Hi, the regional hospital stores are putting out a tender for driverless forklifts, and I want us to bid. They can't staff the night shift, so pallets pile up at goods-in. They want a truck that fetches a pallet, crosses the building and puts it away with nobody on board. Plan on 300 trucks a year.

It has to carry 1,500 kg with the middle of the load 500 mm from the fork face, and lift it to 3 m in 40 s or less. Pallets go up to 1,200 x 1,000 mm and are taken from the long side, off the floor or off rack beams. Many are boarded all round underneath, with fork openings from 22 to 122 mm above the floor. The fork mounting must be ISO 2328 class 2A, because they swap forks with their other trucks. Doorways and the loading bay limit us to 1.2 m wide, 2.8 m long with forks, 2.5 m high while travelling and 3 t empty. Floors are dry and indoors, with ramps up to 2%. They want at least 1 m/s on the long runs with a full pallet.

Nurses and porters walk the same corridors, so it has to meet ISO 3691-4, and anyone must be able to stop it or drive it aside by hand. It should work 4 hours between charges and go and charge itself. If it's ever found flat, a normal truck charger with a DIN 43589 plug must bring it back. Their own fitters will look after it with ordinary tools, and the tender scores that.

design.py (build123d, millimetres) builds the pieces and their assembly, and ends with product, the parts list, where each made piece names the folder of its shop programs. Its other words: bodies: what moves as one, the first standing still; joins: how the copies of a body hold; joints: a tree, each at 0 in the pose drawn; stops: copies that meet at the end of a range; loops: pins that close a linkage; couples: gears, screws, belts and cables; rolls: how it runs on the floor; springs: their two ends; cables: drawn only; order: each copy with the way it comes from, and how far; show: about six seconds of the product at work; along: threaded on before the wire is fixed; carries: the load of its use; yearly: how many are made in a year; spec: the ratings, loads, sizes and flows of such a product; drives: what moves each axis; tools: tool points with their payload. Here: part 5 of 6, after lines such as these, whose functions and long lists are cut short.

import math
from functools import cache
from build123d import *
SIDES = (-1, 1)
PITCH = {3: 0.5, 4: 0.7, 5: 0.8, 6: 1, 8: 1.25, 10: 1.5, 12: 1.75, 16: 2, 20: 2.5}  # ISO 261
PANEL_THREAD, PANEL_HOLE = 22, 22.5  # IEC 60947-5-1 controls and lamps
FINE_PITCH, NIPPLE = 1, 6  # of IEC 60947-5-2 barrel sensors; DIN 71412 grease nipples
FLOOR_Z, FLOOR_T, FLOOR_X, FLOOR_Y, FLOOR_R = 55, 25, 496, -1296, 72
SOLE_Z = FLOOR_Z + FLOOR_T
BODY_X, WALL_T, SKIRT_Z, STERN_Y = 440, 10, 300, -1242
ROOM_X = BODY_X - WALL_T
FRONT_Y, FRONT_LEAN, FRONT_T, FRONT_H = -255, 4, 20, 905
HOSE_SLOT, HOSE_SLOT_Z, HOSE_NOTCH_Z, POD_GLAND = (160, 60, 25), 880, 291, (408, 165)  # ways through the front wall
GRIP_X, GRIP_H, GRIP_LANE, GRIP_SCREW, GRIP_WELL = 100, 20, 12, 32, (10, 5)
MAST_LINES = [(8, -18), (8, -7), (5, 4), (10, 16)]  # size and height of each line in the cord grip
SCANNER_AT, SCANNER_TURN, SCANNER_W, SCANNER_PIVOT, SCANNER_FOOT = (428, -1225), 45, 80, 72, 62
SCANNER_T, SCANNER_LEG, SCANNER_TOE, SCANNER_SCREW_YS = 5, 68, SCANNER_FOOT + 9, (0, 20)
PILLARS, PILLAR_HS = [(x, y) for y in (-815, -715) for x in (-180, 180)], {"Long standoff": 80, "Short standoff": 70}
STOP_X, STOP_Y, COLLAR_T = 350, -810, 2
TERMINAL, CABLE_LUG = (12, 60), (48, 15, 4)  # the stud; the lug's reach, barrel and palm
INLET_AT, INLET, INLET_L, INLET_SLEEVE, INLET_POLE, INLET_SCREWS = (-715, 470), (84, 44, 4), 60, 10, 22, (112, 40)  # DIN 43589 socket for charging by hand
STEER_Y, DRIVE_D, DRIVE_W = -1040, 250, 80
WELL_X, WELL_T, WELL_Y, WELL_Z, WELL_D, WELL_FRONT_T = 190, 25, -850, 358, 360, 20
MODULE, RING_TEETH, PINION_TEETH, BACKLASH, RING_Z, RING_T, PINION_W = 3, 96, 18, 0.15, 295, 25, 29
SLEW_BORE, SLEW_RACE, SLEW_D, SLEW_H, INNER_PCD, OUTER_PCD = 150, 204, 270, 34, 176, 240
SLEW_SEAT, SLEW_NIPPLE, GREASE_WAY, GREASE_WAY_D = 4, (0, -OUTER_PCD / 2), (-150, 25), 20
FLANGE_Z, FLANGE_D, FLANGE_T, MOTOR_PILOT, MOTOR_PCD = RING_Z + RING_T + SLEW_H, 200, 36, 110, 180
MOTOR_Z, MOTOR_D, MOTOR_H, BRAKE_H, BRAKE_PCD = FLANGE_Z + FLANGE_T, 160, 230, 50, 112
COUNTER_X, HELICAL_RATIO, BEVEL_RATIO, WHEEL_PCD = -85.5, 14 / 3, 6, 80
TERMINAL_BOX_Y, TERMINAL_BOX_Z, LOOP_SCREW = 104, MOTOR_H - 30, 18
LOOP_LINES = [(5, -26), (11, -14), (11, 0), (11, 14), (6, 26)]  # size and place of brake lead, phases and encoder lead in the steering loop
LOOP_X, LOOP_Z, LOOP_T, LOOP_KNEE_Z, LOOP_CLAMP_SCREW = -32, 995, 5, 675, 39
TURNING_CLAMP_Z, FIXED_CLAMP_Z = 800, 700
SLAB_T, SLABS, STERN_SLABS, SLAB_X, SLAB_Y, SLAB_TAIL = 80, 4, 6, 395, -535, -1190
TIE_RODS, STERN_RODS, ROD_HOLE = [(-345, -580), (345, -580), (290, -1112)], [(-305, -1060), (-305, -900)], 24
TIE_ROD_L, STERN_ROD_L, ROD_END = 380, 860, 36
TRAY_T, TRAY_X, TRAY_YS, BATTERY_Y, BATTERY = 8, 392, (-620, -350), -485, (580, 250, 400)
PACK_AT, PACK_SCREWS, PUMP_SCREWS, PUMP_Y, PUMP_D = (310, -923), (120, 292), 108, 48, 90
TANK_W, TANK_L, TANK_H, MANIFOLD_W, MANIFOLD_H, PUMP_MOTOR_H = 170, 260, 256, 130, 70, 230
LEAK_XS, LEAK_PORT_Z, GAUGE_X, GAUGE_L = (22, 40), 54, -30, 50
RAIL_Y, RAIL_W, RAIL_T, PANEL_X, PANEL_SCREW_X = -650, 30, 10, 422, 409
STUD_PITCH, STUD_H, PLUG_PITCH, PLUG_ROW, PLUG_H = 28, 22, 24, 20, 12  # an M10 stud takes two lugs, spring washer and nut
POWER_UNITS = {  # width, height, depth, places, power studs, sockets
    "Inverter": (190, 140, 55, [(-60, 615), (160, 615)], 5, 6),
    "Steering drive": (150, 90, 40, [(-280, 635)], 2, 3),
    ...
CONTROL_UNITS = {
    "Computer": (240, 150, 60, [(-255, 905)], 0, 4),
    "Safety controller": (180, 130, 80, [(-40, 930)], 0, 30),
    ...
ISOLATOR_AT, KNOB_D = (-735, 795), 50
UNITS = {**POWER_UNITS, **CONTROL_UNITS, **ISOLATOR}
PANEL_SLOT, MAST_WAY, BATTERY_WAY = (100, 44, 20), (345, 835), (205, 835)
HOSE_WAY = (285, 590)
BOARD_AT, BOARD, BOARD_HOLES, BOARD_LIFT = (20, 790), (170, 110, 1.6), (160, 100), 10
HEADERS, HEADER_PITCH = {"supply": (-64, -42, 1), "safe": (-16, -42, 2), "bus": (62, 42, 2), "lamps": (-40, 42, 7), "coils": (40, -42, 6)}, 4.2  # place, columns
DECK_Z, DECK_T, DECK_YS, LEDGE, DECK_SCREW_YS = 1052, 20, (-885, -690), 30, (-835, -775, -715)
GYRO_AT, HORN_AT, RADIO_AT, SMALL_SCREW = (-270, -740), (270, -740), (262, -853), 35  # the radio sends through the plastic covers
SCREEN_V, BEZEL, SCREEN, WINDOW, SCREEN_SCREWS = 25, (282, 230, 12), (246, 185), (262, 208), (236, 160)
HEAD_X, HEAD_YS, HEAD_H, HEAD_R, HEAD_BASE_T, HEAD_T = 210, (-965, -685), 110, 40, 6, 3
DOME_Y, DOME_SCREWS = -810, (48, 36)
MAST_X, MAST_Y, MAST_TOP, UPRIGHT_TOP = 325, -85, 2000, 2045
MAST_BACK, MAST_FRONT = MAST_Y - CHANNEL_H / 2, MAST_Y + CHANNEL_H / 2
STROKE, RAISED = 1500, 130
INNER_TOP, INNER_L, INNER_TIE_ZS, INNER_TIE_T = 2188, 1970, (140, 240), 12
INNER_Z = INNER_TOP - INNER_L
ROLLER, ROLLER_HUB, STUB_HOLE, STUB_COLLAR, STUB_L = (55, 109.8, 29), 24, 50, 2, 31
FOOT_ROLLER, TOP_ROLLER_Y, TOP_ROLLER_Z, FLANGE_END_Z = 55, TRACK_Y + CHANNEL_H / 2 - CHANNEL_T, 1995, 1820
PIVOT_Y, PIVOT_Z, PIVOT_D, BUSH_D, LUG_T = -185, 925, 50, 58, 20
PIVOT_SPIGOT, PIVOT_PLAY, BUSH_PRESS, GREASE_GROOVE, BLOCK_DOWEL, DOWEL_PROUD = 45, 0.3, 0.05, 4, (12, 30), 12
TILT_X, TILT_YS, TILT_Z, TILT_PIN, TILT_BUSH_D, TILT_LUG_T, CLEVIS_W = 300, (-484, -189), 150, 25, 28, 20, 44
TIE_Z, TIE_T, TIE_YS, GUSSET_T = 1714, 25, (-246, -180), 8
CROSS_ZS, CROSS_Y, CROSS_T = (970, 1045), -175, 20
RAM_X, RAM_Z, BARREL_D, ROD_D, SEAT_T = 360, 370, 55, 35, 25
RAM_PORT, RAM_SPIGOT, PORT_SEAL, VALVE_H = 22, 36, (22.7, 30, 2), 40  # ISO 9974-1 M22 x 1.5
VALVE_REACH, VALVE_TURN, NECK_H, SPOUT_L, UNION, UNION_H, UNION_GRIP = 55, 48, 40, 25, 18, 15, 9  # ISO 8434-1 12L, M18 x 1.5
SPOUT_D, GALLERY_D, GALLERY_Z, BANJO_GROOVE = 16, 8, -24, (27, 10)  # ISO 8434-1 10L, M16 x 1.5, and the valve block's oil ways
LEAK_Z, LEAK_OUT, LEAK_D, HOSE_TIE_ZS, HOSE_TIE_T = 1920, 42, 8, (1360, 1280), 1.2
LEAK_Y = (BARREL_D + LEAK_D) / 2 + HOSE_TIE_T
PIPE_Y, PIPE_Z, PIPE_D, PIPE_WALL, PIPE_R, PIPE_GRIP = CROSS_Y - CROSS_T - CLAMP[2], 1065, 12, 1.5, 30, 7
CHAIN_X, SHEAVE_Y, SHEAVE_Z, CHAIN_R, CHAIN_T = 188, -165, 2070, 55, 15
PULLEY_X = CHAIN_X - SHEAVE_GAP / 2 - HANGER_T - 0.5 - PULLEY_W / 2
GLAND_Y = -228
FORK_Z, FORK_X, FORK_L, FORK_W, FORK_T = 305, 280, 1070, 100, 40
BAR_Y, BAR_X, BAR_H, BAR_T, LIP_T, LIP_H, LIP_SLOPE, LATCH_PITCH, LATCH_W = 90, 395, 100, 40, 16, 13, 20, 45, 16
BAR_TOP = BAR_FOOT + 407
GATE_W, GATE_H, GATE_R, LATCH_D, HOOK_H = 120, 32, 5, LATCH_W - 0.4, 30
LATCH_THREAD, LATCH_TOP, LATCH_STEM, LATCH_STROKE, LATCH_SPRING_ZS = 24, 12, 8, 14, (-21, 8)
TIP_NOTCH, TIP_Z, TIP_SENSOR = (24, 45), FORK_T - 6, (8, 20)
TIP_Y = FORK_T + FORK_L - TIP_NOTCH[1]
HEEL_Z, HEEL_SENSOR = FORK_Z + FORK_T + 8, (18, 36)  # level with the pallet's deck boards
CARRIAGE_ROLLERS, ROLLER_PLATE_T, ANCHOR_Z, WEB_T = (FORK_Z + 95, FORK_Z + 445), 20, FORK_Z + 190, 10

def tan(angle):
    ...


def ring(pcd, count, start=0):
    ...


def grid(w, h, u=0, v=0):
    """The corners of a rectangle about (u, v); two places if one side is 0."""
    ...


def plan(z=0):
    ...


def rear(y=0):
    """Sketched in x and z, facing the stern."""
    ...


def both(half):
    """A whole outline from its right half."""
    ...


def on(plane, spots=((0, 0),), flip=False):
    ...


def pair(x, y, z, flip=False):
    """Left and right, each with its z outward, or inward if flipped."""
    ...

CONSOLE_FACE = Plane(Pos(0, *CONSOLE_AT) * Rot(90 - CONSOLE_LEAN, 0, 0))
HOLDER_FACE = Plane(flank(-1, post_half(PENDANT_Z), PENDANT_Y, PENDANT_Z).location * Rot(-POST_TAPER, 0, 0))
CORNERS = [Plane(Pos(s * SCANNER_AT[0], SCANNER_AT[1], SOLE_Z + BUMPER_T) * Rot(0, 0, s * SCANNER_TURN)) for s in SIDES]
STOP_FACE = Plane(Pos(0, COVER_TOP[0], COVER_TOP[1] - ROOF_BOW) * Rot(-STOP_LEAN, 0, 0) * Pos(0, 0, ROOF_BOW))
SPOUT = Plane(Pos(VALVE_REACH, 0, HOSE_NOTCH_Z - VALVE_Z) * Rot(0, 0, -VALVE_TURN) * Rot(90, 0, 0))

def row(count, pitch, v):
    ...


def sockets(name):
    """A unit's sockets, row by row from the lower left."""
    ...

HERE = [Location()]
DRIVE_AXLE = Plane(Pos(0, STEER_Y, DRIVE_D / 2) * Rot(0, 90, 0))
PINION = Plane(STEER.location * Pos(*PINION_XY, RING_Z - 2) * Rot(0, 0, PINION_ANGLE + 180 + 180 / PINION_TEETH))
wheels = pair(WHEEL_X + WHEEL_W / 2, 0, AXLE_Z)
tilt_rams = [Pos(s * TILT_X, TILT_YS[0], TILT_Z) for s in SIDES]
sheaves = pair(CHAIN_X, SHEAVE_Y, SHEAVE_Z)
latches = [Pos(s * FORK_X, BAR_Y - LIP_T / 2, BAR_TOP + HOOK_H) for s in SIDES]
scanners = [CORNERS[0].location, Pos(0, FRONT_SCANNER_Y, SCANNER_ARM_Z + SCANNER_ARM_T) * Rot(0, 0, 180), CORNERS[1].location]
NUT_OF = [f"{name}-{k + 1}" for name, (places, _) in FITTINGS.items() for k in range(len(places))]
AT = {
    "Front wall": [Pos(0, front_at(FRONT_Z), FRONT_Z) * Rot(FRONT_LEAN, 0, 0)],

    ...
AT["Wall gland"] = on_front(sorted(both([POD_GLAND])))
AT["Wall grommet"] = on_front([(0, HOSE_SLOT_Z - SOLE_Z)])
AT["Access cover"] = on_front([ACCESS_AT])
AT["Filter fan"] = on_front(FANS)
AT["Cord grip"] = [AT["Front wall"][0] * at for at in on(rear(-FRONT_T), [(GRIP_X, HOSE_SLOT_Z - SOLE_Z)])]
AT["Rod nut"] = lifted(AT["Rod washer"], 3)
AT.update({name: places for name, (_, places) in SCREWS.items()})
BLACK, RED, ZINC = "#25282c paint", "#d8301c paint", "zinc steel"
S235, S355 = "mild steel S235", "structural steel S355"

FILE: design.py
MADE = [
    (S235, BLACK, ["Floor plate", "Left wall", "Right wall", "Front wall", "Access cover", "Well cheek", "Well front", "Hatch post", "Hatch", "Panel rail", "Deck ledge", "Wheel guard", "Pod tube", "Pod lid", "Pod lug",
                   "Bumper plate", "Bumper strip", "Scanner bracket", "Scanner arm", "Battery tray", "Deck", "Post", "Post front", "Post foot", "Post cap", "Console wedge", "Console back", "Pendant holder",
                   "Head base", "Head wall", "Head front", "Head lid", "Arm wall", "Arm lid", "Arm lug", "Cover bar", "Carriage rail", "Carriage gusset",
                   "Backrest hoop", "Backrest rail", "Backrest slat", "Backrest strut", "Backrest foot"]),
    (S355, BLACK, ["Side beam", "Mast cheek", "Wheel bracket", "Wheel plate", "Tilt lug", "Lifting stud", "Drive plate", "Outer upright", "Left outer upright", "Inner upright", "Mast track", "Mast base", "Middle tie", "Gusset side", "Gusset back",
                   "Trunnion lug", "Trunnion", "Trunnion block", "Cross tie", "Cylinder seat", "Switch bracket", "Crown plate", "Crown band", "Inner tie", "Sheave hanger", "Roller stub",
                   "Upper bar", "Lower bar", "Roller plate", "Anchor bar", "Carriage web", "Carriage ear"]),
    (S235, BLACK, ["Ballast slab", "Top slab", "Stern slab"]),
    (S235, ZINC, ["Tip pad", "Hood bracket", "Hub disc", "Wheel spacer", "Distance tube", "Pinion washer", "Sheave spacer", "Loop bracket", "Loop hanger", "Lift pipe"]),
    (S355, ZINC, ["Wheel axle", "Axle washer"]),
    ("steel C45", "blackened steel", ["Wheel hub", "Motor flange", "Sheave"]),
    ("alloy steel 42CrMo4", ZINC, ["Tilt pin", "Sheave pin", "Pulley pin"]),
    ("alloy steel 42CrMo4", "blackened steel", ["Ring gear"]),
    ("case-hardening steel 16MnCr5", "blackened steel", ["Pinion"]),
    ("phosphor bronze", "bronze", ["Trunnion bush", "Back pad"]),
    ("copper", "silver", ["Charging strip"]),
    ("aluminium 5052-H32", "aluminium", ["Power panel"]),
    ("galvanised steel DX51D", ZINC, ["Control panel", "Gear guard"]),
    ("PA6-GF30 V0", "black plastic", ["Charging block"]),
    ("acetal (POM)", "#d8d8d4 plastic", ["Cable pulley"]),
    ("ABS", RED, ["Hood", "Top cover"]),
    ("ABS", "black plastic", ["Console shell"]),
    ("FR4", "green plastic", ["IO board"]),
]


def tapped(d, places, depth, pitch=None):
    return [{"male": False, "d": d, "pitch": pitch or PITCH.get(d, 1.5), "from": at.position, "to": (at * Pos(0, 0, -depth)).position} for at in places]


def threaded(d, top, foot, pitch=None, x=0):
    return [{"male": True, "d": d, "pitch": pitch or PITCH.get(d, 1.5), "from": [x, 0, top], "to": [x, 0, foot]}]


def bought(name, finish, material, grams, threads=(), **more):
    return {"bought": name, "finish": finish, "material": material, "grams": grams, **({"threads": threads} if threads else {}), **more}


PLANNED = {"Floor plate": {"threads": tapped(20, on(plan(SOLE_Z), TIE_RODS + STERN_RODS), FLOOR_T)}}
GEARBOX = "vertical helical-bevel drive gearbox 28:1, oil bath, taper roller bearings and lip seals"
MOTOR = "AC traction motor 24 V 2.5 kW 2800 rpm"
BRAKE = "spring-applied disc brake 24 V 30 W 18 N m with hand release"  # a tenth of the laden weight at the tread, which the wheel grips going stern first
SERVO = "steering servo motor 24 V 400 W with 40:1 planetary gearbox and two-channel absolute encoder"
SLEWING = "sealed four-point slewing bearing 150 x 270 x 42 with a grease way"
LIFT_RAM = "single-acting hydraulic cylinder 45/35 x 1500 with end cushion"
TILT_RAM = "double-acting hydraulic cylinder 40/25 x 85 with load-holding valves"
SCANNER = "safety laser scanner 275 degrees 24 V 4 W"
SIDE_GUIDE = "side roller insert 34 x 24 on sealed needles, for a 44 mm cup"
PANEL_PC = "12.1 inch touchscreen 24 V 15 W"
PLUNGER = "spring-loaded indexing plunger M24 x 2, stroke 14, 16 to 36 N"
PROXIMITY = bought("inductive safety switch M12 x 1, range 4 mm, 24 V", "nickel", "brass", 30, threaded(12, 0, -WELL_T, FINE_PITCH))
PENDANT = "hand pendant with enabling switch and stop button"
SPOT, LINE = "blue LED spot lamp 24 V 6 W", "blue LED line projector 24 V 10 W"
WHEEL_BALLS, SHEAVE_BALLS = "ball bearing 6208-2RS 40 x 80 x 18", "double-row ball bearing 3206-2RS 30 x 62 x 24"
STEM = threaded(PANEL_THREAD, 0, -16)
SPOUT_NUT = tapped(SPOUT_D, on(plan(-UNION_GRIP), flip=True), UNION_GRIP, 1.5)
BOUGHT = {
    "Load tyre": bought("press-on Vulkollan tyre 210 x 100 x 160 on a steel band, 2000 kg", "#c9a566 plastic", "polyurethane", 3000),
    "Wheel bearing inner": bought(WHEEL_BALLS, "steel", "steel", 170),
    "Wheel bearing outer": bought(WHEEL_BALLS, "steel", "steel", 200),
    "Wheel shim": bought("shim rings DIN 988 40 x 50, stacked to fill the welded fork", "steel", "steel", 16),
    "Rear edge": bought("safety switch edge 36 mm, preformed U", "black rubber", "rubber EPDM", 1200),
    "Side edge": bought("safety switch edge 36 x 610", "black rubber", "rubber EPDM", 500),
    "Scanner": bought(SCANNER, "black plastic", "aluminium", 660, tapped(5, [at for y in SCANNER_SCREW_YS for at in pair(SCANNER_W / 2, y, SCANNER_PIVOT)], 10)),
    "Scanner display": bought(SCANNER, "#58b4ec plastic", "PC", 5),
    "Dock sensor": bought("infrared docking sensor 24 V 1 W", "dark grey plastic", "PC", 20),
    "Charging socket": bought("battery charging socket DIN 43589 320 A with pilot contacts and a flap, panel mounted", "black plastic", "PA6", 450),
    "Slewing inner": bought(SLEWING, "steel", "steel", 3900),
    "Slewing outer": bought(SLEWING, "steel", "steel", 6800, tapped(10, on(plan(), ring(OUTER_PCD, 8, 22.5), True), SLEW_H + SLEW_SEAT)),
    "Gearbox case": bought(GEARBOX, "dark grey paint", "cast iron", 21000, tapped(10, on(plan(RING_Z), ring(INNER_PCD, 8, 22.5)), 19)),
    "Gearbox input": bought(GEARBOX, "steel", "steel", 800),
    "Gearbox countershaft": bought(GEARBOX, "steel", "steel", 2200),
    "Gearbox output": bought(GEARBOX, "steel", "steel", 3700, tapped(12, on(plan(-30), ring(WHEEL_PCD, 5)), 19)),
    "Drive wheel": bought("drive wheel 250 x 80, polyurethane tread on an iron centre", "#c9a566 plastic", "cast iron", 8500),
    "Traction stator": bought(MOTOR, "aluminium", "aluminium", 16000, tapped(6, on(plan(MOTOR_H), ring(BRAKE_PCD, 3, 30)) + on(rear(TERMINAL_BOX_Y), both([(LOOP_SCREW, TERMINAL_BOX_Z)]), True), 14)),
    "Traction rotor": bought(MOTOR, "steel", "steel", 8000),
    "Brake magnet": bought(BRAKE, ZINC, "steel", 3200, tapped(4, on(plan(BRAKE_H), grid(2 * SMALL_SCREW, 0)), 10)),
    "Brake disc": bought(BRAKE, "dark grey paint", "steel", 300),
    "Traction encoder": bought("two-channel safety encoder 58 mm, hollow shaft 12, 24 V 1 W", "black plastic", "aluminium", 250),
    "Steering motor": bought(SERVO, "black paint", "aluminium", 3800),
    "Steering shaft": bought(SERVO, "steel", "steel", 900, tapped(6, on(plan(1), flip=True), 16)),
    "Mark switch": PROXIMITY,
    "Height switch": PROXIMITY,
    "Grease nipple": bought("grease nipple DIN 71412 A M6", ZINC, "steel", 3, threaded(NIPPLE, 0, -5.5)),
    "Tie rod": {"bought": f"ROD M20x{TIE_ROD_L}"},
    "Stern rod": {"bought": f"ROD M20x{STERN_ROD_L}"},
    "Rod washer": {"bought": "ISO7089 M20"},
    "Washer": {"bought": "ISO7089 M8"},
    "Cover washer": {"bought": "ISO7089 M6"},
    "Wall gland": {"bought": "GLAND M12"},
    "Mast gland": {"bought": "GLAND M16"},
    "Grommet": bought("cable grommet 5 x 10 for a 3 mm wall", "black rubber", "rubber EPDM", 1),
    "Wall grommet": bought("rubber edging for a 20 mm wall, 400 long", "black rubber", "rubber EPDM", 28),
    "Cord grip": bought("split cable clamp for four lines", "black plastic", "PA6", 30),
    "Loop clamp": bought("split cable clamp for five lines", "black plastic", "PA6", 35),
    "Loop grommet": bought("rubber edging for a 5 mm wall, 255 long", "black rubber", "rubber EPDM", 8),
    "Pod plug": bought("oval blind grommet 64 x 32 for a 3 mm wall", "black rubber", "rubber EPDM", 7),
    "Slot grommet": bought("rubber edging for a 3 mm wall, 255 long", "black rubber", "rubber EPDM", 7),
    "Post grommet": bought("cable grommet 46 x 50 for a 4 mm wall", "black rubber", "rubber EPDM", 5),
    "Console grommet": bought("cable grommet 46 x 50 for a 3 mm wall", "black rubber", "rubber EPDM", 4),
    "Arm grommet": bought("cable grommet 24 x 28 for a 3 mm wall", "black rubber", "rubber EPDM", 2),
    "Cover buffer": bought("rubber buffer 30 x 40 with an M8 stud", "black rubber", "rubber NR", 48, threaded(8, 0, -20)),
    "Clinch nut": {"bought": "CLINCH M5"},
    "Drive dowel": {"bought": "ISO2338 10x40"},
    "Head dowel": {"bought": "ISO2338 5x14"},
    "Block dowel": {"bought": "ISO2338 12x30"},
    "Hood magnet": bought("ferrite pot magnet 25 x 7 with M4 stud, 40 N", ZINC, "steel", 20, threaded(4, 0, -8)),
    "Stop collar": bought("yellow backing disc 60 mm for a stop button", "#e6c832 plastic", "PA6", 5),
    "Rod nut": {"bought": "ISO7040 M20"},
    "Anchor nut": {"bought": "ISO4032 M16"},
    "Anchor lock nut": {"bought": "ISO7040 M16"},
    "Anchor jam nut": {"bought": "ISO4035 M16"},
    "Split pin": bought("split pin ISO 1234 4 x 28", ZINC, "steel", 3, set=True),
    "Terminal stud": {"bought": "ROD M12x60", "finish": "silver", "material": "copper"},
    "Stud washer": {"bought": "ISO7089 M12"},
    "Stud nut": {"bought": "ISO4035 M12", "finish": "brass", "material": "brass"},
    "Terminal nut": {"bought": "ISO4032 M12", "finish": "brass", "material": "brass"},
    "Cable lug": bought("tubular cable lug 50 mm2 for M12", "tin", "copper", 45),
    "Lug washer": bought("conical spring washer DIN 6796 for M12", ZINC, "spring steel", 12),
    "Lug nut": {"bought": "ISO4032 M12", "finish": "brass", "material": "brass"},
    "Battery": bought("LiFePO4 battery 24 V 300 Ah in a steel case, with BMS protection that wakes on charging voltage, and thermistors", "#3c4650 paint", "steel", 95000),
    "Oil tank": bought("hydraulic oil tank 10 l with filler breather, level gauge and a sealed neck", "dark grey paint", "steel", 14300, tapped(8, on(plan(TANK_H), grid(PUMP_SCREWS, PUMP_SCREWS, 0, PUMP_Y)), 12)),
    "Valve manifold": bought("power pack manifold 24 V 60 W with gear pump 3.5 cm3, strainer, 165 bar relief, check, lift, proportional lowering and tilt valves, and a two-channel lift pressure sensor", "aluminium", "aluminium", 6500),
    "Pump motor": bought("AC pump motor 24 V 3 kW 2900 rpm", "black paint", "steel", 17000),
    "Inverter": bought("AC motor controller 24 V 350 A with CAN, precharge, safe torque off and coil drivers", "black plastic", "aluminium", 2200),
    "Heat sink": bought("finned heat sink 160 x 140 x 32, 0.2 K/W, with blower 24 V 6 W", "aluminium", "aluminium", 850),
    "Filter fan": bought("filter fan 120 mm, 60 m3/h, 24 V 5 W", "black plastic", "ABS", 300),
    "Steering drive": bought("servo drive 24 V 60 A with CAN and safe torque off", "dark grey paint", "aluminium", 650),
    "Contactor": bought("DC contactor 400 A with terminal covers, coil 24 V 8 W", "black plastic", "PBT", 900),
    "Fuse holder": bought("bolt-down fuse 325 A in its covered holder", "dark grey plastic", "PBT", 200),
    "Steering fuse": bought("bolt-down fuse 63 A in its holder", "dark grey plastic", "PBT", 70),
    "Charging fuse": bought("bolt-down fuse 250 A in its holder", "dark grey plastic", "PBT", 160),
    "Logic fuse": bought("bolt-down fuse 30 A in its holder", "dark grey plastic", "PBT", 70),
    "Converter": bought("isolated DC converter 24 V to 24 V 300 W with input fuse", "aluminium", "aluminium", 650),
    "Plus bar": bought("insulated busbar 600 A with four M10 studs and a cover", "#b82018 plastic", "PBT", 380),
    "Minus bar": bought("insulated busbar 600 A with seven M10 studs and a cover", "black plastic", "PBT", 680),
    "Brake relay": bought("safety relay 24 V 2 W with two force-guided 6 A contacts in series and a feedback contact", "#e8c21a plastic", "PC", 150),
    "Hybrid coupler": bought("hybrid cable coupler for Ethernet and 24 V, with a 2 A fuse", "black plastic", "PBT", 90),
    "Isolator": bought("battery isolator switch 24 V 400 A with terminal covers", "#c0281e plastic", "PBT", 600),
    "Computer": bought("fanless industrial computer 24 V 60 W", "aluminium", "aluminium", 2600),
    "Safety controller": bought("safety controller 24 V 8 W", "#e8c21a plastic", "PC", 700),
    "Vehicle controller": bought("vehicle controller 24 V 6 W", "dark grey paint", "aluminium", 700),
    "Ethernet switch": bought("eight-port Ethernet switch with power over Ethernet, 24 V 6 W", "#2c5a8c paint", "aluminium", 350),
    "Gyro": bought("inertial sensor with CAN 24 V 1 W", "#d87818 paint", "aluminium", 110),
    "Horn": bought("horn 24 V 12 W", "black paint", "steel", 180),
    "Radio": bought("wireless client 24 V 5 W", "light grey paint", "aluminium", 300),
    "Board standoff": bought("hexagon standoff M3 x 10, male-female", "brass", "brass", 2, threaded(3, 0, -5) + tapped(3, on(plan(BOARD_LIFT)), 7.2)),
    **{name: bought(f"hexagon standoff M6 x {long}, male-female", ZINC, "steel", long + 8, threaded(6, 0, -10) + tapped(6, on(plan(long)), 14.4)) for name, long in PILLAR_HS.items()},
    "Lid standoff": bought("hexagon standoff M6 x 110, male-female", ZINC, "steel", 73, threaded(6, 0, -6) + tapped(6, on(plan(HEAD_H)), 14.4)),
    "Touchscreen": bought(PANEL_PC, "black plastic", "aluminium", 1900, tapped(5, on(plan(), grid(*SCREEN_SCREWS), True), 12)),
    "Screen glass": bought(PANEL_PC, "#7c8088 plastic", "glass", 220),
    "Screen gasket": bought("self-adhesive foam gasket 3 mm for the touchscreen", "black rubber", "foam EPDM", 4),
    "Pendant": bought(PENDANT, "#f09a32 plastic", "PA6", 520),
    "Pendant keypad": bought(PENDANT, "#e4e0dc plastic", "PC", 60),
    "Navigation lidar": bought("dome navigation lidar 24 V 7 W", "black plastic", "aluminium", 300, tapped(4, on(plan(), grid(*DOME_SCREWS), True), 10)),
    "Stop button": bought("emergency stop button 22 mm, two contacts", "#c01818 plastic", "PA6", 55, STEM),
    "Selector": bought("selector switch 22 mm", "chrome", "zinc", 45, STEM),
    "Pause button": bought("push button 22 mm, black", "dark grey plastic", "PA6", 25, STEM),
    "Start button": bought("push button 22 mm, green", "#2a9a58 plastic", "PA6", 25, STEM),
    "Reset button": bought("push button 22 mm, blue", "#2a62b8 plastic", "PA6", 25, STEM),
    "Legend plate": bought("legend plate for a 22 mm control", "dark grey plastic", "PA6", 1),
    "Pendant socket": bought("keyed circular socket 22 mm with plug and dust cap", "#e6c832 plastic", "PA6", 35, STEM),
    "Socket seal": bought("flat sealing washer 22.5 x 34 x 2", "black rubber", "rubber EPDM", 1),
    "White lamp": bought("white LED lamp 24 V 2 W", "#f2eee2 plastic", "PC", 40, STEM),
    "Rear camera": bought("marker camera 24 V 3 W", "black plastic", "aluminium", 80, STEM),
    "Spot lamp": bought(SPOT, "black paint", "aluminium", 300, STEM),
    "Spot lens": bought(SPOT, "#2a7cff plastic", "PC", 15),
    "Sounder": bought("voice sounder 24 V 3 W", "black plastic", "ABS", 90, STEM),
    "Line projector": bought(LINE, "black paint", "aluminium", 300, STEM),
    "Line lens": bought(LINE, "#2a7cff plastic", "PC", 15),
    "Green lamp": bought("green LED dome lamp 24 V 2 W", "#5cf09a plastic", "PC", 60, STEM),
    "Obstacle sensor": bought("laser distance sensor 24 V 1 W", "dark grey plastic", "PBT", 50, STEM),
    "Panel nut": bought("panel nut M22 x 1.5", "nickel", "brass", 10, tapped(PANEL_THREAD, on(plan(5)), 5)),
    "Lift barrel": bought(LIFT_RAM, BLACK, "steel", 11300, tapped(RAM_PORT, on(plan(-SEAT_T), flip=True), 30)),
    "Lift rod": bought(LIFT_RAM, "chrome", "steel", 12700, tapped(12, on(plan(INNER_TOP - RAM_Z)), 28)),
    "Burst valve": bought("hose-burst valve block with a 12 mm cutting-ring port", ZINC, "steel", 700,
                          threaded(UNION, NECK_H, NECK_H - 11, x=VALVE_REACH) + [{**tapped(SPOUT_D, on(SPOUT.offset(SPOUT_L)), 11, 1.5)[0], "male": True}]),
    "Port cap": bought("blanking cap ISO 8434-1 10L", ZINC, "steel", 24, SPOUT_NUT),
    "Hose nut": bought("swivel nut and nipple ISO 12151-2 10L of the lift hose", ZINC, "steel", 21, SPOUT_NUT),
    "Union nut": bought("union nut ISO 8434-1 12L with cutting ring", ZINC, "steel", 28, tapped(UNION, on(plan(), flip=True), UNION_GRIP)),
    "Hose tie": bought("cable tie 5 x 250 with a hose saddle", "black plastic", "PA6", 2, flexible=True),
    "Banjo bolt": bought("banjo bolt M22 x 1.5 x 66", ZINC, "steel", 210, threaded(RAM_PORT, -41, -66)),
    "Bonded seal": bought("bonded seal M22, steel with an NBR lip", ZINC, "steel", 4),
    "Pipe clamp": bought("half of a pipe clamp DIN 3015-1 for 12 mm", "black plastic", "PP", 6),
    "Tilt barrel": bought(TILT_RAM, BLACK, "steel", 2800),
    "Tilt rod": bought(TILT_RAM, "chrome", "steel", 1400),
    "Tilt bush": bought("dry bush ISO 3547 25 x 28 x 20, steel-backed PTFE", "tin", "steel", 18),
    "Tilt clip": bought("circlip DIN 471 25 x 1.2", "blackened steel", "spring steel", 2, flexible=True),
    "Sheave clip": bought("circlip DIN 471 30 x 1.5", "blackened steel", "spring steel", 4, flexible=True),
    "Roller clip": bought("circlip DIN 471 55 x 2", "blackened steel", "spring steel", 12, flexible=True),
    "Sheave bearing inner": bought(SHEAVE_BALLS, "steel", "steel", 130),
    "Sheave bearing outer": bought(SHEAVE_BALLS, "steel", "steel", 160),
    "Mast roller": bought("sealed mast roller bearing 55 x 109.8 x 29", "steel", "steel", 1400),  # picked from graded diameters to suit the channel; its outer ring turns, but is drawn in one with the inner
    "Side roller shim": bought("shim rings DIN 988 30 x 42, stacked to leave 0.2 of side play", "steel", "steel", 5),
    "Side roller holder": bought(SIDE_GUIDE, "blackened steel", "steel", 160),
    "Side roller": bought(SIDE_GUIDE, "steel", "bearing steel 100Cr6", 140),
    "Trunnion shim": bought("shim rings DIN 988 50 x 62, stacked 1 to 9 thick to suit the welded mast", "steel", "steel", 39),
    "Chain anchor": bought("anchor bolt M16 with pin, for leaf chain BL534", "blackened steel", "steel", 400, threaded(16, 30, -125)),
    "Wire encoder": bought("absolute draw-wire encoder 3.5 m 24 V 1 W", "aluminium", "aluminium", 1200),
    "Wire end": bought("M4 end fitting of the encoder's wire", "brass", "brass", 6, threaded(4, 0, -7)),
    "Inclinometer": bought("two-channel safety inclinometer with CANopen Safety 24 V 1 W", "black plastic", "aluminium", 110),
    "Fork": bought("forged sensor fork arm ISO 2328 class 2A, 100 x 40 x 1070, with tip pocket and cable way", "dark grey paint", "alloy steel 42CrMo4", 44000,
                   tapped(LATCH_THREAD, [Pos(0, -LIP_T / 2, BAR_TOP - FORK_Z + HOOK_H)], HOOK_H, 2) + tapped(TIP_SENSOR[0], on(rear(TIP_Y), [(0, TIP_Z)], True), TIP_SENSOR[1] + 2, FINE_PITCH)),
    "Fork latch": bought(PLUNGER, "blackened steel", "steel", 90),
    "Latch body": bought(PLUNGER, "blackened steel", "steel", 100, threaded(LATCH_THREAD, 0, 1 - HOOK_H, 2)),
    "Latch spring": bought(PLUNGER, "steel", "spring steel", 3),
    "Tip sensor": bought("photoelectric sensor M8 x 1, 24 V 1 W", "nickel", "brass", 12, threaded(TIP_SENSOR[0], 0, -TIP_SENSOR[1], FINE_PITCH)),
    "Pallet switch": bought("photoelectric sensor M18 x 1 with background suppression, 24 V 1 W", "nickel", "brass", 60, threaded(HEEL_SENSOR[0], 0, -WEB_T - 2, FINE_PITCH)),
    "Pallet camera": bought("3D pallet camera 24 V 8 W", "dark grey paint", "aluminium", 350),
    "Load sensor": bought("photoelectric sensor 24 V 1 W", "#2a62b8 plastic", "PBT", 30),
    "Junction box": bought("remote I/O node 24 V 3 W with six powered sensor inputs, an Ethernet uplink and a powered camera port", "black plastic", "aluminium", 550),
    "Pallet": bought("block pallet 1000 x 1050", "pine", "pine", 13000, prop=True),
}


def every(*names):
    return [f"{name}-{k + 1}" for name in names for k in range(len(AT.get(name, HERE)))]


def of(s, *names):
    """The copies on the left (-1) or right (1)."""
    return [copy for name in names for copy in every(name)[s > 0::2]]


def nuts(*fittings):
    return [f"Panel nut-{NUT_OF.index(copy) + 1}" for copy in fittings]


def joined(how, copies, *partners):
    """Each copy with the only copy, or the one on its own side, of each partner."""
    copies = every(copies) if isinstance(copies, str) else copies
    return [[copy, every(partner)[k % len(every(partner))], how] for partner in partners for k, copy in enumerate(copies)]


HAND = {-1: "left", 1: "right"}
ROLLER_SET = ("Roller stub", "Mast roller", "Roller clip", "Side roller shim", "Side roller holder", "Side roller")
ON_INNER = {name: every(name)[:2] for name in ROLLER_SET}
ON_OUTER = {name: every(name)[2:4] for name in ROLLER_SET}
ON_CARRIAGE = {name: every(name)[4:] for name in ROLLER_SET}
UPRIGHTS = every("Left outer upright", "Outer upright")
ANCHOR_SET = ("Chain anchor", "Anchor jam nut", "Anchor nut", "Anchor lock nut", "Split pin")
BACKREST = ("Backrest hoop", "Backrest rail", "Backrest slat", "Backrest strut", "Backrest foot")
bodies = {
    "chassis": ["Floor plate-1"],
    "steering": every("Gearbox case", "Ring gear", "Slewing inner", "Motor flange", "Inner ring screw", "Traction stator", "Motor screw", "Brake magnet", "Brake screw", "Traction encoder", "Encoder screw", "Loop bracket")
    + every("Loop screw")[:2] + every("Loop clamp")[:1] + every("Loop clamp screw")[:2],
    "drive wheel": every("Drive wheel", "Gearbox output", "Wheel bolt"),
    "countershaft": every("Gearbox countershaft"),
    "rotor": every("Traction rotor", "Gearbox input", "Brake disc"),
    "pinion": every("Steering shaft", "Pinion", "Pinion washer", "Pinion screw"),
    "mast": UPRIGHTS + every("Back pad", "Mast base", "Middle tie", "Gusset side", "Gusset back", "Trunnion lug", "Trunnion", "Trunnion shim", "Cross tie", "Cylinder seat", "Lift barrel", "Burst valve", "Banjo bolt", "Lift pipe",
                  "Bonded seal", "Pipe clamp", "Clamp screw", "Wire encoder", "Inclinometer", "Mast sensor screw", "Mast gland", "Union nut", "Port cap", "Hose nut", "Hose tie", "Switch bracket", "Height switch")
    + sum(ON_OUTER.values(), [])
    + [copy for name in ("Tilt lug", "Tilt bush", "Tilt pin", "Tilt clip") for copy in every(name)[2:]] + [copy for name in ANCHOR_SET for copy in every(name)[:2]],
    "inner mast": every("Inner upright", "Mast track", "Inner tie", "Crown plate", "Crown band", "Sheave hanger", "Sheave bearing inner", "Sheave spacer", "Sheave pin", "Pulley pin", "Sheave clip", "Lift rod", "Ram screw")
    + sum(ON_INNER.values(), []),
    "carriage": every("Upper bar", "Lower bar", "Roller plate", "Anchor bar", "Carriage web", "Carriage ear", "Carriage rail", "Carriage gusset", "Fork", "Latch body", "Latch spring", *BACKREST, "Backrest bolt",
                      "Pallet camera", "Load sensor", "Tip sensor", "Pallet switch", "Junction box", "Carriage screw", "Wire end", "Pallet")
    + sum(ON_CARRIAGE.values(), []) + [copy for name in ANCHOR_SET for copy in every(name)[2:]],
    "cable pulley": every("Cable pulley"),
    **{f"{HAND[s]} wheel": of(s, "Wheel hub", "Load tyre", "Wheel bearing outer") for s in SIDES},
    **{f"{HAND[s]} sheave": of(s, "Sheave", "Sheave bearing outer") for s in SIDES},
    **{f"{HAND[s]} tilt barrel": of(s, "Tilt barrel") for s in SIDES},
    **{f"{HAND[s]} tilt rod": of(s, "Tilt rod") for s in SIDES},
    **{f"{HAND[s]} latch": of(s, "Fork latch") for s in SIDES},
}

WALLS = every("Left wall", "Right wall")
joins = [  # MAG fillets; hatch posts are welded from inside, roller stubs plug-welded, hub discs welded from outside, side beams bevelled and dressed flush along the bumper strips
    *joined("weld", WALLS, "Floor plate", "Front wall"),
    *[[copy, WALLS[s > 0], "weld"] for s in SIDES for copy in of(s, "Side beam", "Hatch post", "Panel rail", "Deck ledge", "Lifting stud", "Well cheek")],
    *joined("weld", every("Front wall", "Well cheek", "Well front", "Mast cheek", "Side beam") + every("Tilt lug")[:2], "Floor plate"),
    *joined("weld", "Well cheek", "Well front"),
    *joined("weld", every("Mast cheek", "Scanner arm"), "Front wall"),
    *joined("weld", "Wheel bracket", "Floor plate", "Front wall", "Mast cheek"),
    *joined("weld", "Wheel guard", "Wheel bracket", "Wheel plate", "Side beam", "Pod lug"),
    *joined("weld", "Pod lid", "Pod tube"),
    *joined("weld", "Hub disc", "Wheel axle"),
    *joined("weld", every("Post front", "Post foot", "Post cap", "Console wedge"), "Post"),
    *joined("weld", every("Head wall", "Head front", "Arm lug"), "Head base"),
    *joined("weld", "Head front", "Head wall"),
    *joined("weld", "Arm lid", "Arm wall"),
    *joined("weld", UPRIGHTS, "Mast base", "Middle tie", "Gusset side", "Trunnion lug", "Cylinder seat"),
    *joined("weld", "Gusset side", "Gusset back", "Middle tie"),
    *joined("weld", "Gusset back", "Middle tie"),
    *joined("weld", "Switch bracket", "Left outer upright"),
    *[[stub, upright, "weld"] for stub, upright in zip(ON_OUTER["Roller stub"], UPRIGHTS)],
    *joined("weld", "Trunnion lug", "Trunnion", "Cross tie"),
    *joined("weld", every("Tilt lug")[2:], "Mast base"),
    *joined("weld", "Inner upright", "Mast track", "Inner tie", "Crown plate"),
    *joined("weld", every("Crown band", "Sheave hanger"), "Crown plate"),
    *joined("weld", ON_INNER["Roller stub"], "Inner upright"),
    *joined("weld", ON_CARRIAGE["Roller stub"], "Roller plate"),
    *joined("weld", "Roller plate", "Upper bar", "Lower bar", "Anchor bar"),
    *joined("weld", "Carriage web", "Upper bar", "Lower bar"),
    *joined("weld", "Carriage ear", "Upper bar", "Carriage rail", "Carriage gusset"),
    *joined("weld", "Backrest slat", "Backrest hoop", "Backrest rail"),
    *joined("weld", "Backrest strut", "Backrest rail", "Backrest foot"),
    *joined("weld", every("Backrest foot", "Backrest rail"), "Backrest hoop"),
    *joined("press", "Load tyre", "Wheel hub"),
    *joined("press", "Wheel bearing outer", "Wheel hub"),
    *joined("press", "Sheave bearing outer", "Sheave"),
    *joined("press", "Trunnion bush", "Trunnion block"),
    *joined("press", UPRIGHTS, "Back pad"),
    *joined("press", "Tilt bush", "Tilt lug"),
    *joined("press", "Block dowel", "Mast cheek"),
    *joined("solder", "Terminal stud", "Charging strip"),
    *joined("tie", "Hose tie", "Lift barrel"),
    *joined("linked", "Split pin", "Chain anchor"),
    *joined("snap", "Roller clip", "Roller stub"),
    *joined("snap", "Tilt clip", "Tilt pin"),
    ["Sheave clip-1", "Sheave pin-1", "snap"],
    ["Sheave clip-2", "Pulley pin-1", "snap"],
    *joined("crimp", "Union nut", "Lift pipe"),  # the bite of the cutting rings
    *joined("clamp", "Pipe clamp", "Lift pipe"),
    *joined("press", "Clinch nut", "Control panel"),
    *joined("press", "Drive dowel", "Well cheek"),
    *joined("press", "Head dowel", "Post cap"),
    *joined("glue", "Hood bracket", "Hood"),
    *joined("glue", "Screen gasket", "Console shell"),
    *joined("magnet", "Hood bracket", "Hood magnet"),
    *joined("glue", "Rear edge", "Bumper plate"),  # the switch edges sit in C-rails riveted to their carriers
    *joined("glue", "Side edge", "Bumper strip"),
    *joined("rests", "Pendant", "Pendant holder"),
]

UP, DOWN, AHEAD, ASTERN, ACROSS = [0, 0, 1], [0, 0, -1], [0, 1, 0], [0, -1, 0], [1, 0, 0]


def joint(name, kind, parent, child, at, axis, *travel):
    return {"name": name, "type": kind, "on": parent, "moves": child, "at": list(at), "axis": axis, **({"range": list(travel)} if travel else {})}


joints = [
    joint("steering", "hinge", "chassis", "steering", (0, STEER_Y, FLANGE_Z - SLEW_H / 2), UP, -90, 90),
    joint("traction", "hinge", "steering", "drive wheel", DRIVE_AXLE.origin, ACROSS),
    joint("countershaft", "hinge", "steering", "countershaft", (COUNTER_X, STEER_Y, DRIVE_D), UP),
    joint("rotor", "hinge", "steering", "rotor", (0, STEER_Y, MOTOR_Z), UP),
    joint("pinion", "hinge", "chassis", "pinion", PINION.origin, UP),
    joint("tilt", "hinge", "chassis", "mast", (0, PIVOT_Y, PIVOT_Z), ACROSS, -2, 4),
    joint("lift", "slide", "mast", "inner mast", (0, MAST_Y, INNER_Z), UP, -RAISED, STROKE - RAISED),
    joint("carriage", "slide", "inner mast", "carriage", (0, MAST_Y, ANCHOR_Z), UP, -RAISED, STROKE - RAISED),
    joint("cable pulley", "hinge", "inner mast", "cable pulley", (PULLEY_X, SHEAVE_Y, SHEAVE_Z), ACROSS),
    *[joint(f"{HAND[s]} wheel", "hinge", "chassis", f"{HAND[s]} wheel", wheels[s > 0].position, ACROSS) for s in SIDES],
    *[joint(f"{HAND[s]} sheave", "hinge", "inner mast", f"{HAND[s]} sheave", sheaves[s > 0].position, ACROSS) for s in SIDES],
    *[joint(f"{HAND[s]} tilt barrel", "hinge", "chassis", f"{HAND[s]} tilt barrel", tilt_rams[s > 0].position, ACROSS) for s in SIDES],
    *[joint(f"{HAND[s]} tilt rod", "slide", f"{HAND[s]} tilt barrel", f"{HAND[s]} tilt rod", tilt_rams[s > 0].position, AHEAD, -29, 56) for s in SIDES],
    *[joint(f"{HAND[s]} latch", "slide", "carriage", f"{HAND[s]} latch", latches[s > 0].position, UP, 0, LATCH_STROKE) for s in SIDES],
]
couples = [
    {"follows": "pinion", "drive": "steering", "ratio": -RING_TEETH / PINION_TEETH, "between": ["Pinion-1", "Ring gear-1"]},
    {"follows": "countershaft", "drive": "traction", "ratio": BEVEL_RATIO, "between": ["Gearbox countershaft-1", "Gearbox output-1"], "unit": True},
    {"follows": "rotor", "drive": "countershaft", "ratio": -HELICAL_RATIO, "between": ["Gearbox input-1", "Gearbox countershaft-1"], "unit": True},
    {"follows": "carriage", "drive": "lift", "ratio": 1, "cable": True},  # two leaf chains, drawn as round cables; they also turn the sheaves
]


def put(copies, way=None, travel=60, **more):
    copies = [copies] if str(copies).startswith("@") else every(copies) if isinstance(copies, str) else copies
    return {"put": copies, **({"from": list(way), "travel": travel} if way else {}), **more}


def built(name, steps, way, travel=60):
    """A group that is built aside and then put in."""
    return [{"group": name, "steps": steps}, put("@" + name, way, travel)]


def from_sides(copies, travel=60, inside=False):
    copies = every(copies) if isinstance(copies, str) else copies
    return [put(copies[s > 0::2], [-s if inside else s, 0, 0], travel) for s in SIDES]


def fitted(copies, way):
    return [put(copies, way, 35), put(nuts(*copies), -Vector(*way), 28)]


def rollers(copies, inside=False):
    inserts = copies["Side roller holder"] + copies["Side roller"]
    return [step for name in ROLLER_SET[1:4] for step in from_sides(copies[name], inside=inside)] + from_sides(inserts, inside=inside)


def anchored(k):
    anchor, jam_nut, nut, lock_nut, pin = ([f"{name}-{k}"] for name in ANCHOR_SET)
    return [*built(f"anchor {k}", [put(anchor), put(jam_nut, DOWN, 150)], UP, 135), put(nut, DOWN, 105), put(lock_nut, DOWN, 90), put(pin, AHEAD, 30)]


def scanner(k, way, travel):
    seat, held_by = Plane(scanners[k - 1]), every("Scanner screw")[4 * k - 4:4 * k]
    return built(f"scanner {k}", [put([f"Scanner-{k}", f"Scanner display-{k}"]), put([f"Scanner bracket-{k}"], seat.y_dir, 120), *[put(held_by[s > 0::2], seat.x_dir * s) for s in SIDES]], way, travel)


def load_wheel(s):
    out, inward = [s, 0, 0], [-s, 0, 0]
    near, far = (list(rings) for rings in zip(of(s, "Wheel bearing inner"), of(s, "Wheel bearing outer")))
    wheel = [put(of(s, "Wheel hub")), put(of(s, "Load tyre"), out, 100), put(near, inward), put(of(s, "Distance tube"), out, 90), put(far, out)]
    return [*built(f"{HAND[s]} load wheel", wheel, AHEAD, 250), put(of(s, "Wheel spacer", "Wheel shim"), AHEAD, 150),
            *built(f"{HAND[s]} axle", [put(of(s, "Wheel axle")), put(of(s, "Hub disc"), out)], out, 150), put(of(s, "Axle washer"), inward), put(of(s, "Axle screw"), inward)]


def arm(s):
    return built(f"{HAND[s]} arm", [put(of(s, "Arm wall")), put(of(s, "Arm lid"), UP), put(of(s, "Line projector", "Line lens"), [s, 0, 0]), put(nuts(*of(s, "Line projector")), [-s, 0, 0], 28),
                                    *fitted(of(s, "Green lamp"), [s, 0, 0])], UP, 130)


PORT, FACING, BESIDE, BEFORE = [-1, 0, 0], CONSOLE_FACE.z_dir, HOLDER_FACE.z_dir, Plane(AT["Access cover"][0]).z_dir
SOCKET_WAY = Plane(AT["Pendant socket"][0]).z_dir
chassis = [
    put("Floor plate"), put("Well cheek", UP), put("Well front", AHEAD), put(every("Tilt lug")[:2], UP), put("Front wall", UP), put("Mast cheek", AHEAD, 200), put("Wheel bracket", AHEAD, 200), put("Scanner arm", AHEAD),
    *from_sides(WALLS, 400), put("Hatch post", UP, 250), *from_sides("Lifting stud"), *from_sides("Panel rail", inside=True), *from_sides("Deck ledge", inside=True),
    *from_sides("Wheel guard", 150), *from_sides("Side beam", 150), *from_sides("Wheel plate"), put("Pod lug", UP),
]
drive_unit = [
    put(every("Gearbox case", "Gearbox input", "Gearbox countershaft", "Gearbox output")), put("Drive wheel", ACROSS, 170), put("Wheel bolt", ACROSS),
    put("Gear guard", UP, 120), put("Ring gear", UP, 100), put(every("Slewing inner", "Slewing outer"), UP, 100), put("Motor flange", UP), put("Inner ring screw", UP, 120),
    *built("drive mount", [put("Drive plate"), put(every("Short standoff")[2:], DOWN), put(["Grease nipple-3"], UP)], UP, 120), put("Outer ring screw", UP), put("Guard screw", DOWN),
    put(every("Traction stator", "Traction rotor"), UP), put("Motor screw", UP), put(every("Brake magnet", "Brake disc"), UP, 90), put("Brake screw", UP, 80), put("Traction encoder", UP), put("Encoder screw", UP),
    put("Loop bracket", AHEAD), put(every("Loop screw")[:2], AHEAD), put(["Loop clamp-1"], ASTERN), put(every("Loop clamp screw")[:2], ASTERN),
    *built("steering servo", [put(every("Steering motor", "Steering shaft")), put("Pinion", DOWN), put("Pinion washer", DOWN), put("Pinion screw", DOWN)], UP, 120), put("Servo screw", UP),
]
carriage = [
    put("Roller plate"), *from_sides(ON_CARRIAGE["Roller stub"]), put("Anchor bar", ASTERN), put(every("Upper bar", "Lower bar"), AHEAD), put("Carriage web", UP, 400),
    *from_sides("Carriage ear"), put("Carriage gusset", ASTERN), put("Carriage rail", UP), *rollers(ON_CARRIAGE), *anchored(3), *anchored(4), put("Wire end", DOWN),
    put(every("Pallet camera", "Load sensor"), AHEAD), put(every("Carriage screw")[:6], AHEAD), put(every("Junction box", "Pallet switch"), ASTERN), put(every("Carriage screw")[6:], ASTERN),
]
inner_mast = [
    put("Crown plate"), put("Sheave hanger", DOWN), put("Inner upright", DOWN), *from_sides("Mast track"), put("Crown band", ASTERN, 250), put("Inner tie", ASTERN), *from_sides(ON_INNER["Roller stub"]), *rollers(ON_INNER),
    *[step for s in SIDES for step in built(f"{HAND[s]} chain sheave", [put(of(s, "Sheave")), put(of(s, "Sheave bearing inner", "Sheave bearing outer"), [s, 0, 0]),
                                                                        put(of(s, "Sheave spacer")[:1], [-s, 0, 0]), put(of(s, "Sheave spacer")[1:], [s, 0, 0])], DOWN, 120)],
    put("Sheave pin", ACROSS, 90), put("Cable pulley", PORT), put("Pulley pin", PORT, 110), *from_sides("Sheave clip", 8),
    *built("fork carriage", carriage, DOWN, 700),
]
ROLLER_ENTRY = TOP_ROLLER_Z - ROLLER[1] - 5 - INNER_Z - FOOT_ROLLER  # hoisted so far, the foot rollers go in from the front, under the top ones

mast = [
    put("Mast base"), put(every("Tilt lug")[2:], UP), put(UPRIGHTS, UP), *from_sides("Cylinder seat"), *from_sides("Trunnion lug"), *from_sides("Trunnion", 80), put(every("Cross tie", "Switch bracket"), ASTERN),
    put("Middle tie", UP, 360), put("Gusset side", UP, 320), put("Gusset back", ASTERN), *from_sides(ON_OUTER["Roller stub"], inside=True), *from_sides(every("Tilt bush")[2:]), *anchored(1), *anchored(2),
    put("Back pad", AHEAD, 20), *rollers(ON_OUTER, inside=True), put("Height switch", AHEAD),
    put(every("Wire encoder", "Mast gland"), UP), put(every("Mast sensor screw")[:2], UP, 150), put("Inclinometer", ASTERN), put(every("Mast sensor screw")[2:], ASTERN),
    put(every("Lift barrel", "Lift rod"), UP, 1720), put("Hose tie", in_place="tied"),
    put("Lift pipe", ASTERN, 240), *from_sides(every("Pipe clamp")[:2], inside=True), put(every("Pipe clamp")[2:], ASTERN), put("Clamp screw", ASTERN), put("Union nut", DOWN),
    put(every("Bonded seal")[:2], DOWN), put("Burst valve", DOWN), put("Port cap", Plane(AT["Port cap"][0]).z_dir, 20), put(every("Bonded seal")[2:], DOWN), put("Banjo bolt", DOWN, 100),
    {"group": "inner frame", "steps": inner_mast}, put("@inner frame", path=[[0, 0, ROLLER_ENTRY], [0, 400, 0]]), put("Ram screw", UP), *from_sides("Trunnion shim"),
    *[step for s in SIDES for step in built(f"{HAND[s]} mast bearing", [put(of(s, "Trunnion block")), put(of(s, "Trunnion bush"), [-s, 0, 0]), put(of(s, "Grease nipple")[:1], UP)], [s, 0, 0])],
]
head = [
    put("Head base"), put("Arm lug", UP), put("Head wall", UP), put("Head front", AHEAD), *from_sides("Arm grommet"), put("Blank screw", DOWN),
    put(every("Spot lamp", "Spot lens"), ASTERN), put(nuts("Spot lamp-1"), AHEAD, 28), *fitted(every("White lamp", "Rear camera", "Sounder"), ASTERN), put("Lid standoff", UP, 130),
    *arm(-1), *arm(1), put(every("Arm screw")[:2], ASTERN), put(every("Arm screw")[2:], AHEAD),
    *built("lid", [put("Head lid"), put("Navigation lidar", UP), put("Lidar screw", DOWN)], UP), put("Lid screw", UP),
]
order = [
    *chassis, *load_wheel(-1), *load_wheel(1), put("Tip pad", DOWN), put("Pad screw", DOWN), put("Mark switch", ACROSS),
    put("Wall gland", BEFORE, 250), put(every("Wall grommet", "Filter fan"), BEFORE), put(every("Wall screw")[4:], BEFORE), *from_sides(every("Tilt bush")[:2], inside=True), put("Block dowel", UP),
    *built("charging contacts", [put("Charging block"), *[step for k in (1, 2) for step in built(f"contact {k}", [put([f"Charging strip-{k}"]), put([f"Terminal stud-{k}"], ACROSS)], PORT)],
                                 put("Strip screw", PORT), put("Stud washer", ACROSS), put("Stud nut", ACROSS), put("Terminal nut", ACROSS)], PORT),
    put(every("Washer")[:2], PORT), put(every("Block screw", "Block middle screw"), PORT), put("Cable lug", ACROSS), put("Lug washer", ACROSS), put("Lug nut", ACROSS), put("Dock sensor", PORT), put("Dock screw", PORT),
    put("Drive dowel", UP), *built("drive unit", drive_unit, UP, 1200), put("Drive plate screw", UP),
    put(every("Tilt barrel", "Tilt rod"), AHEAD, 350), *from_sides(every("Tilt pin")[:2]), *from_sides(every("Tilt clip")[:2], 10, True), put("Access cover", BEFORE), put(every("Wall screw")[:4], BEFORE),
    *[put([slab], UP, 1100) for slab in every("Ballast slab", "Top slab")], put("Battery tray", UP, 750), put("Tie rod", UP, 400), put(every("Rod washer")[:3], UP), put(every("Rod nut")[:3], UP),
    *[put(name, Plane(AT["Cord grip"][0]).z_dir) for name in ("Cord grip", "Grip screw")],
    {"group": "lift mast", "steps": mast}, put("@lift mast", path=[[0, 0, DOWEL_PROUD + 2], [0, 500, 0]]), put("Trunnion screw", UP, 300), put("Hose nut", ASTERN, 20), *from_sides(every("Tilt pin")[2:], inside=True), *from_sides(every("Tilt clip")[2:], 10),
    *scanner(2, AHEAD, 200), put(every("Corner screw")[8:], UP),
    *built("power pack", [put("Oil tank"), put("Valve manifold", UP, 270), put("Pump motor", UP), put("Pump screw", UP, 240)], UP, 750), put("Pack screw", UP), put("Isolator", PORT), put("Isolator screw", PORT),
    put("Charging socket", ACROSS, 90), put("Socket screw", ACROSS),
    *built("power electrics", [put("Power panel"), put(every(*POWER_UNITS), ASTERN), put("Power screw", ASTERN), put("Heat sink", AHEAD), put("Sink screw", AHEAD)], UP, 750), put("Power panel screw", ASTERN),
    *built("control electrics", [put("Control panel"), put("Clinch nut", AHEAD), put(every(*CONTROL_UNITS, "Board standoff", "Slot grommet"), ASTERN), put("Control screw", ASTERN), put("IO board", ASTERN), put("Board screw", ASTERN)], UP, 450),
    put("Control panel screw", ASTERN), put("Battery", UP, 750), put("Battery screw", UP),
    *[put([slab], UP, 750) for slab in every("Stern slab")], put("Stern rod", UP, STERN_ROD_L), put(every("Rod washer")[3:], UP), put(every("Rod nut")[3:], UP),
    put(every("Deck", "Cover bar"), UP, 120), put("Deck screw", UP), put(every("Gyro", "Horn", "Radio", "Cover buffer", "Long standoff") + every("Short standoff")[:2], UP), put(every("Gyro screw", "Radio screw"), UP),
    {"group": "loop guide", "steps": [put("Loop hanger"), put("Loop grommet", ASTERN), put(["Loop clamp-2"], AHEAD), put(every("Loop clamp screw")[2:], AHEAD)]},
    put("@loop guide", path=[[0, -30, 0], [0, 0, 450]]), put(every("Loop screw")[2:], ASTERN),
    *built("post", [put("Post"), put("Post front", AHEAD), put("Post foot", DOWN), put("Post cap", UP), put("Console wedge", ASTERN)], UP, 100), put("Post screw", UP),
    *built("cover", [put("Top cover"), put("Stop collar", UP), *fitted(every("Stop button"), STOP_FACE.z_dir)], UP, 100), put("Cover washer", UP), put("Cover screw", UP),
    put("Post grommet", ASTERN), put("Console back", FACING), put(every("Console screw", "Console grommet"), FACING),
    *built("console", [put("Console shell"), put("Socket seal", SOCKET_WAY), *fitted(every("Pendant socket"), SOCKET_WAY), put("Legend plate", FACING), *fitted(every("Selector", "Pause button", "Start button", "Reset button"), FACING)], FACING),
    put("Screen gasket", FACING), put(every("Touchscreen", "Screen glass"), FACING, 80), put("Screen screw", -FACING, 30),
    put("Head dowel", UP), *built("head", head, UP), put("Head screw", DOWN), put("Pendant holder", BESIDE), put("Holder screw", BESIDE), put(every("Pendant", "Pendant keypad"), HOLDER_FACE.y_dir, 145),
    put("Hatch", ASTERN), put("Hatch screw", ASTERN), put("Bumper plate", ASTERN, 300), put("Bumper strip", UP), put("Bumper screw", UP), put("Rear edge", ASTERN, 300), *from_sides("Side edge"),
    *scanner(1, -CORNERS[0].y_dir, 150), *scanner(3, -CORNERS[1].y_dir, 150), put(every("Corner screw")[:8], UP),
    *[step for s in SIDES for step in built(f"{HAND[s]} pod", [put(of(s, "Pod tube")), put(of(s, "Pod lid"), UP), put(of(s, "Pod plug"), UP), put(of(s, "Grommet"), ASTERN), *fitted(of(s, "Obstacle sensor"), AHEAD)], UP)], put("Pod screw", ASTERN),
    *[put(of(s, "Fork"), path=[[-s * FORK_X, 0, 0], [0, 0, 15], [0, 200, 0]]) for s in SIDES], put(every("Latch body", "Fork latch", "Latch spring"), UP), put("Tip sensor", AHEAD),
    *built("backrest", [put("Backrest hoop"), *[put(name, AHEAD) for name in BACKREST[1:]]], AHEAD, 150), *from_sides("Backrest bolt"),
    put("Hood magnet", ASTERN), *built("hood", [put("Hood"), put("Hood bracket", DOWN, 30)], ASTERN, 450), put(every("Washer")[2:], ASTERN), put("Hood screw", ASTERN), put("Pallet", AHEAD, 1150),
]


# ---- Cables, hoses and chains

LIVE, SHEATH, PHASE, SIGNAL = "#b82018 plastic", "black rubber", "#e07818 plastic", "#70747a plastic"
CHANNEL_X, PLUG_Y = (SLAB_X + ROOM_X) / 2, -770


def cable(d, finish, *way):
    """A cable along corners, each bent to 3.2 diameters; a name among them is the body that carries those after it."""
    body, corners = "chassis", []
    for item in way:
        if isinstance(item, str):
            body = item
        else:
            corners += [(body, Vector(p)) for p in (item if isinstance(item, list) else [item])]
    runs = [(b - a).normalized() for (_, a), (_, b) in zip(corners, corners[1:])]
    through = [(*corners[0], runs[0])]
    for (body, corner), before, after in zip(corners[1:], runs, runs[1:]):
        setback = max(3.2 * d * tan(before.get_angle(after) / 2), d)
        through += [(body, corner - before * setback, before), (body, corner + after * setback, after)]
    return {"d": d, "finish": finish, "through": [[body, list(p), list(run)] for body, p, run in [*through, (*corners[-1], runs[-1])]]}


def at_copy(copy, *points):
    name, number = copy.split("-")
    return [(AT[name][int(number) - 1] * Pos(p)).position for p in points]


def terminal(copy, spot, y):
    """From a point on a unit astern to y."""
    tip, = at_copy(copy, spot)
    return [tip, Vector(tip.X, y, tip.Z)]


def stud(copy, k, y):
    _, h, deep, _, studs, _ = UNITS[copy.split("-")[0]]
    return terminal(copy, (*row(studs, STUD_PITCH, h / 4)[k], deep + STUD_H), y)


def socket(copy, k, y=PLUG_Y):
    name = copy.split("-")[0]
    return terminal(copy, (*sockets(name)[k], UNITS[name][2] + PLUG_H), y)


def isolator(s, x):
    """From the isolator's forward (1) or after (-1) stud inward to x."""
    _, h, deep, *_ = UNITS["Isolator"]
    return [Vector(u, ISOLATOR_AT[0] + s * STUD_PITCH / 2, ISOLATOR_AT[1] + h / 4) for u in (ROOM_X - deep - STUD_H, x)]


def inlet(s, x):
    """From the charging socket's forward (1) or after (-1) pole, or its pilot (0), inward to x."""
    return [Vector(u, INLET_AT[0] + s * INLET_POLE, INLET_AT[1]) for u in (BODY_X - INLET_L - INLET_SLEEVE, x)]


def header(name, k, y):
    u, v, columns = HEADERS[name]
    return terminal("IO board-1", (u + (k - (columns - 1) / 2) * HEADER_PITCH, v, BOARD[2]), y)


def to(end, *corners):
    """Through corners (x, z) in front of the panels into a terminal; None is the terminal's own x or z."""
    x, y, z = end[1]
    return [(x if u is None else u, y, z if v is None else v) for u, v in corners] + end[::-1]


def steering_loop(line, finish, lead, tail):
    """Up through the fixed clamp, loose through the hanger's window, and down into the clamp on the steering axis: 580 free, so 155 degrees a metre at full lock."""
    d, u = LOOP_LINES[line]
    x, y, bow = LOOP_X + u, DECK_YS[0] + GRIP_LANE, DECK_YS[0] + 38
    fixed = cable(d, finish, lead, (x, y, Vector(lead[-1]).Z), (x, y, FIXED_CLAMP_Z + 30), (x, bow, FIXED_CLAMP_Z + 130), (x, bow, LOOP_Z), (x, DECK_YS[0] - 2 * LOOP_T, LOOP_Z))
    turning = cable(d, finish, "steering", (u, STEER_Y, TURNING_CLAMP_Z + 10), (u, STEER_Y, TURNING_CLAMP_Z - 38), tail)
    return {**fixed, "through": fixed["through"] + turning["through"]}


def under_clamp(line, end):
    """From a terminal down to the level under the steering loop's fixed clamp."""
    return [*end, (LOOP_X + LOOP_LINES[line][1], end[1].Y, FIXED_CLAMP_Z - 32)]


def from_head(copy, x, y, end):
    tail, bend = at_copy(copy, (0, 0, -28), (0, 0, -44))
    inside = [(math.copysign(HEAD_X + 12, x), y + 8, tail.Z)] * (abs(tail.X) > HEAD_X)
    return cable(4, SIGNAL, tail, bend, inside, (x, y, tail.Z), (x, y, DECK_Z - 50), to(end))


def from_deck(start, s, y, end):
    return cable(4, SIGNAL, start, (s * STOP_X, y, start[-1].Z - 15), (s * STOP_X, y, DECK_Z - 50), to(end, (None, DECK_Z - 50)))


def from_channel(s, lane, z, end):
    """Along the gap between ballast and wall, and up to a controller."""
    x, y = s * (CHANNEL_X + lane), end[1].Y
    return (x, y, z), to(end, (x, 950), (s * 370, 1018 + 0.6 * lane), (None, 1018 + 0.6 * lane))


def through_arch(y, z, end):
    """From y astern through the left tilt cylinder's arch, and along the floor."""
    x, lane = 28 - TILT_X, -14
    return (x, y, z), (x, TRAY_YS[1], z), (-lane - CHANNEL_X, TRAY_YS[1], z), *from_channel(-1, lane, z, end)


def from_mast_foot(d, start, z, end):
    """In a slack bow from the mast to the chassis."""
    return cable(d, SHEATH, "mast", start, "chassis", *through_arch(TILT_YS[1] - 35, z, end))


def from_mast(x, line, lane):
    """Through the front wall and its cord grip, and round the battery's right side, so that the battery lifts out freely."""
    y, z = -FRONT_T - GRIP_LANE, HOSE_SLOT_Z - SOLE_Z + MAST_LINES[line][1]
    return at_copy("Front wall-1", (x, 84, z)), "chassis", at_copy("Front wall-1", (x, y, z), (lane, y, z)), (lane, BATTERY_Y, MAST_WAY[1])


def leak_hose(s, x):
    mouth, = at_copy("Valve manifold-1", (LEAK_XS[s > 0], MANIFOLD_W / 2 + 18, LEAK_PORT_Z))
    down_barrel = [(s * RAM_X, MAST_Y - LEAK_Y, z) for z in (TIE_Z - 220, HOSE_TIE_ZS[-1] - 70)]
    under_panel = [(mouth.X, y, HOSE_WAY[1] - 20) for y in (BATTERY_Y, RAIL_Y - 50)]
    return cable(LEAK_D, SHEATH, "mast", (s * RAM_X, MAST_Y - LEAK_OUT, LEAK_Z), (s * RAM_X, MAST_BACK, LEAK_Z), (s * (RAM_X + 12), MAST_BACK, TIE_Z - 20), down_barrel,
                 (s * (RAM_X - 15), CROSS_Y - 10, PIPE_Z + 32), (x, GLAND_Y, PIPE_Z + 32), *from_mast(x, s > 0, mouth.X), under_panel, (mouth.X, RAIL_Y - 50, mouth.Z), mouth)


def from_lug(copy, *points):
    reach, barrel, _ = CABLE_LUG
    return at_copy(copy, *[(*at, barrel / 2 + 1) for at in ((reach, 0), *points)])
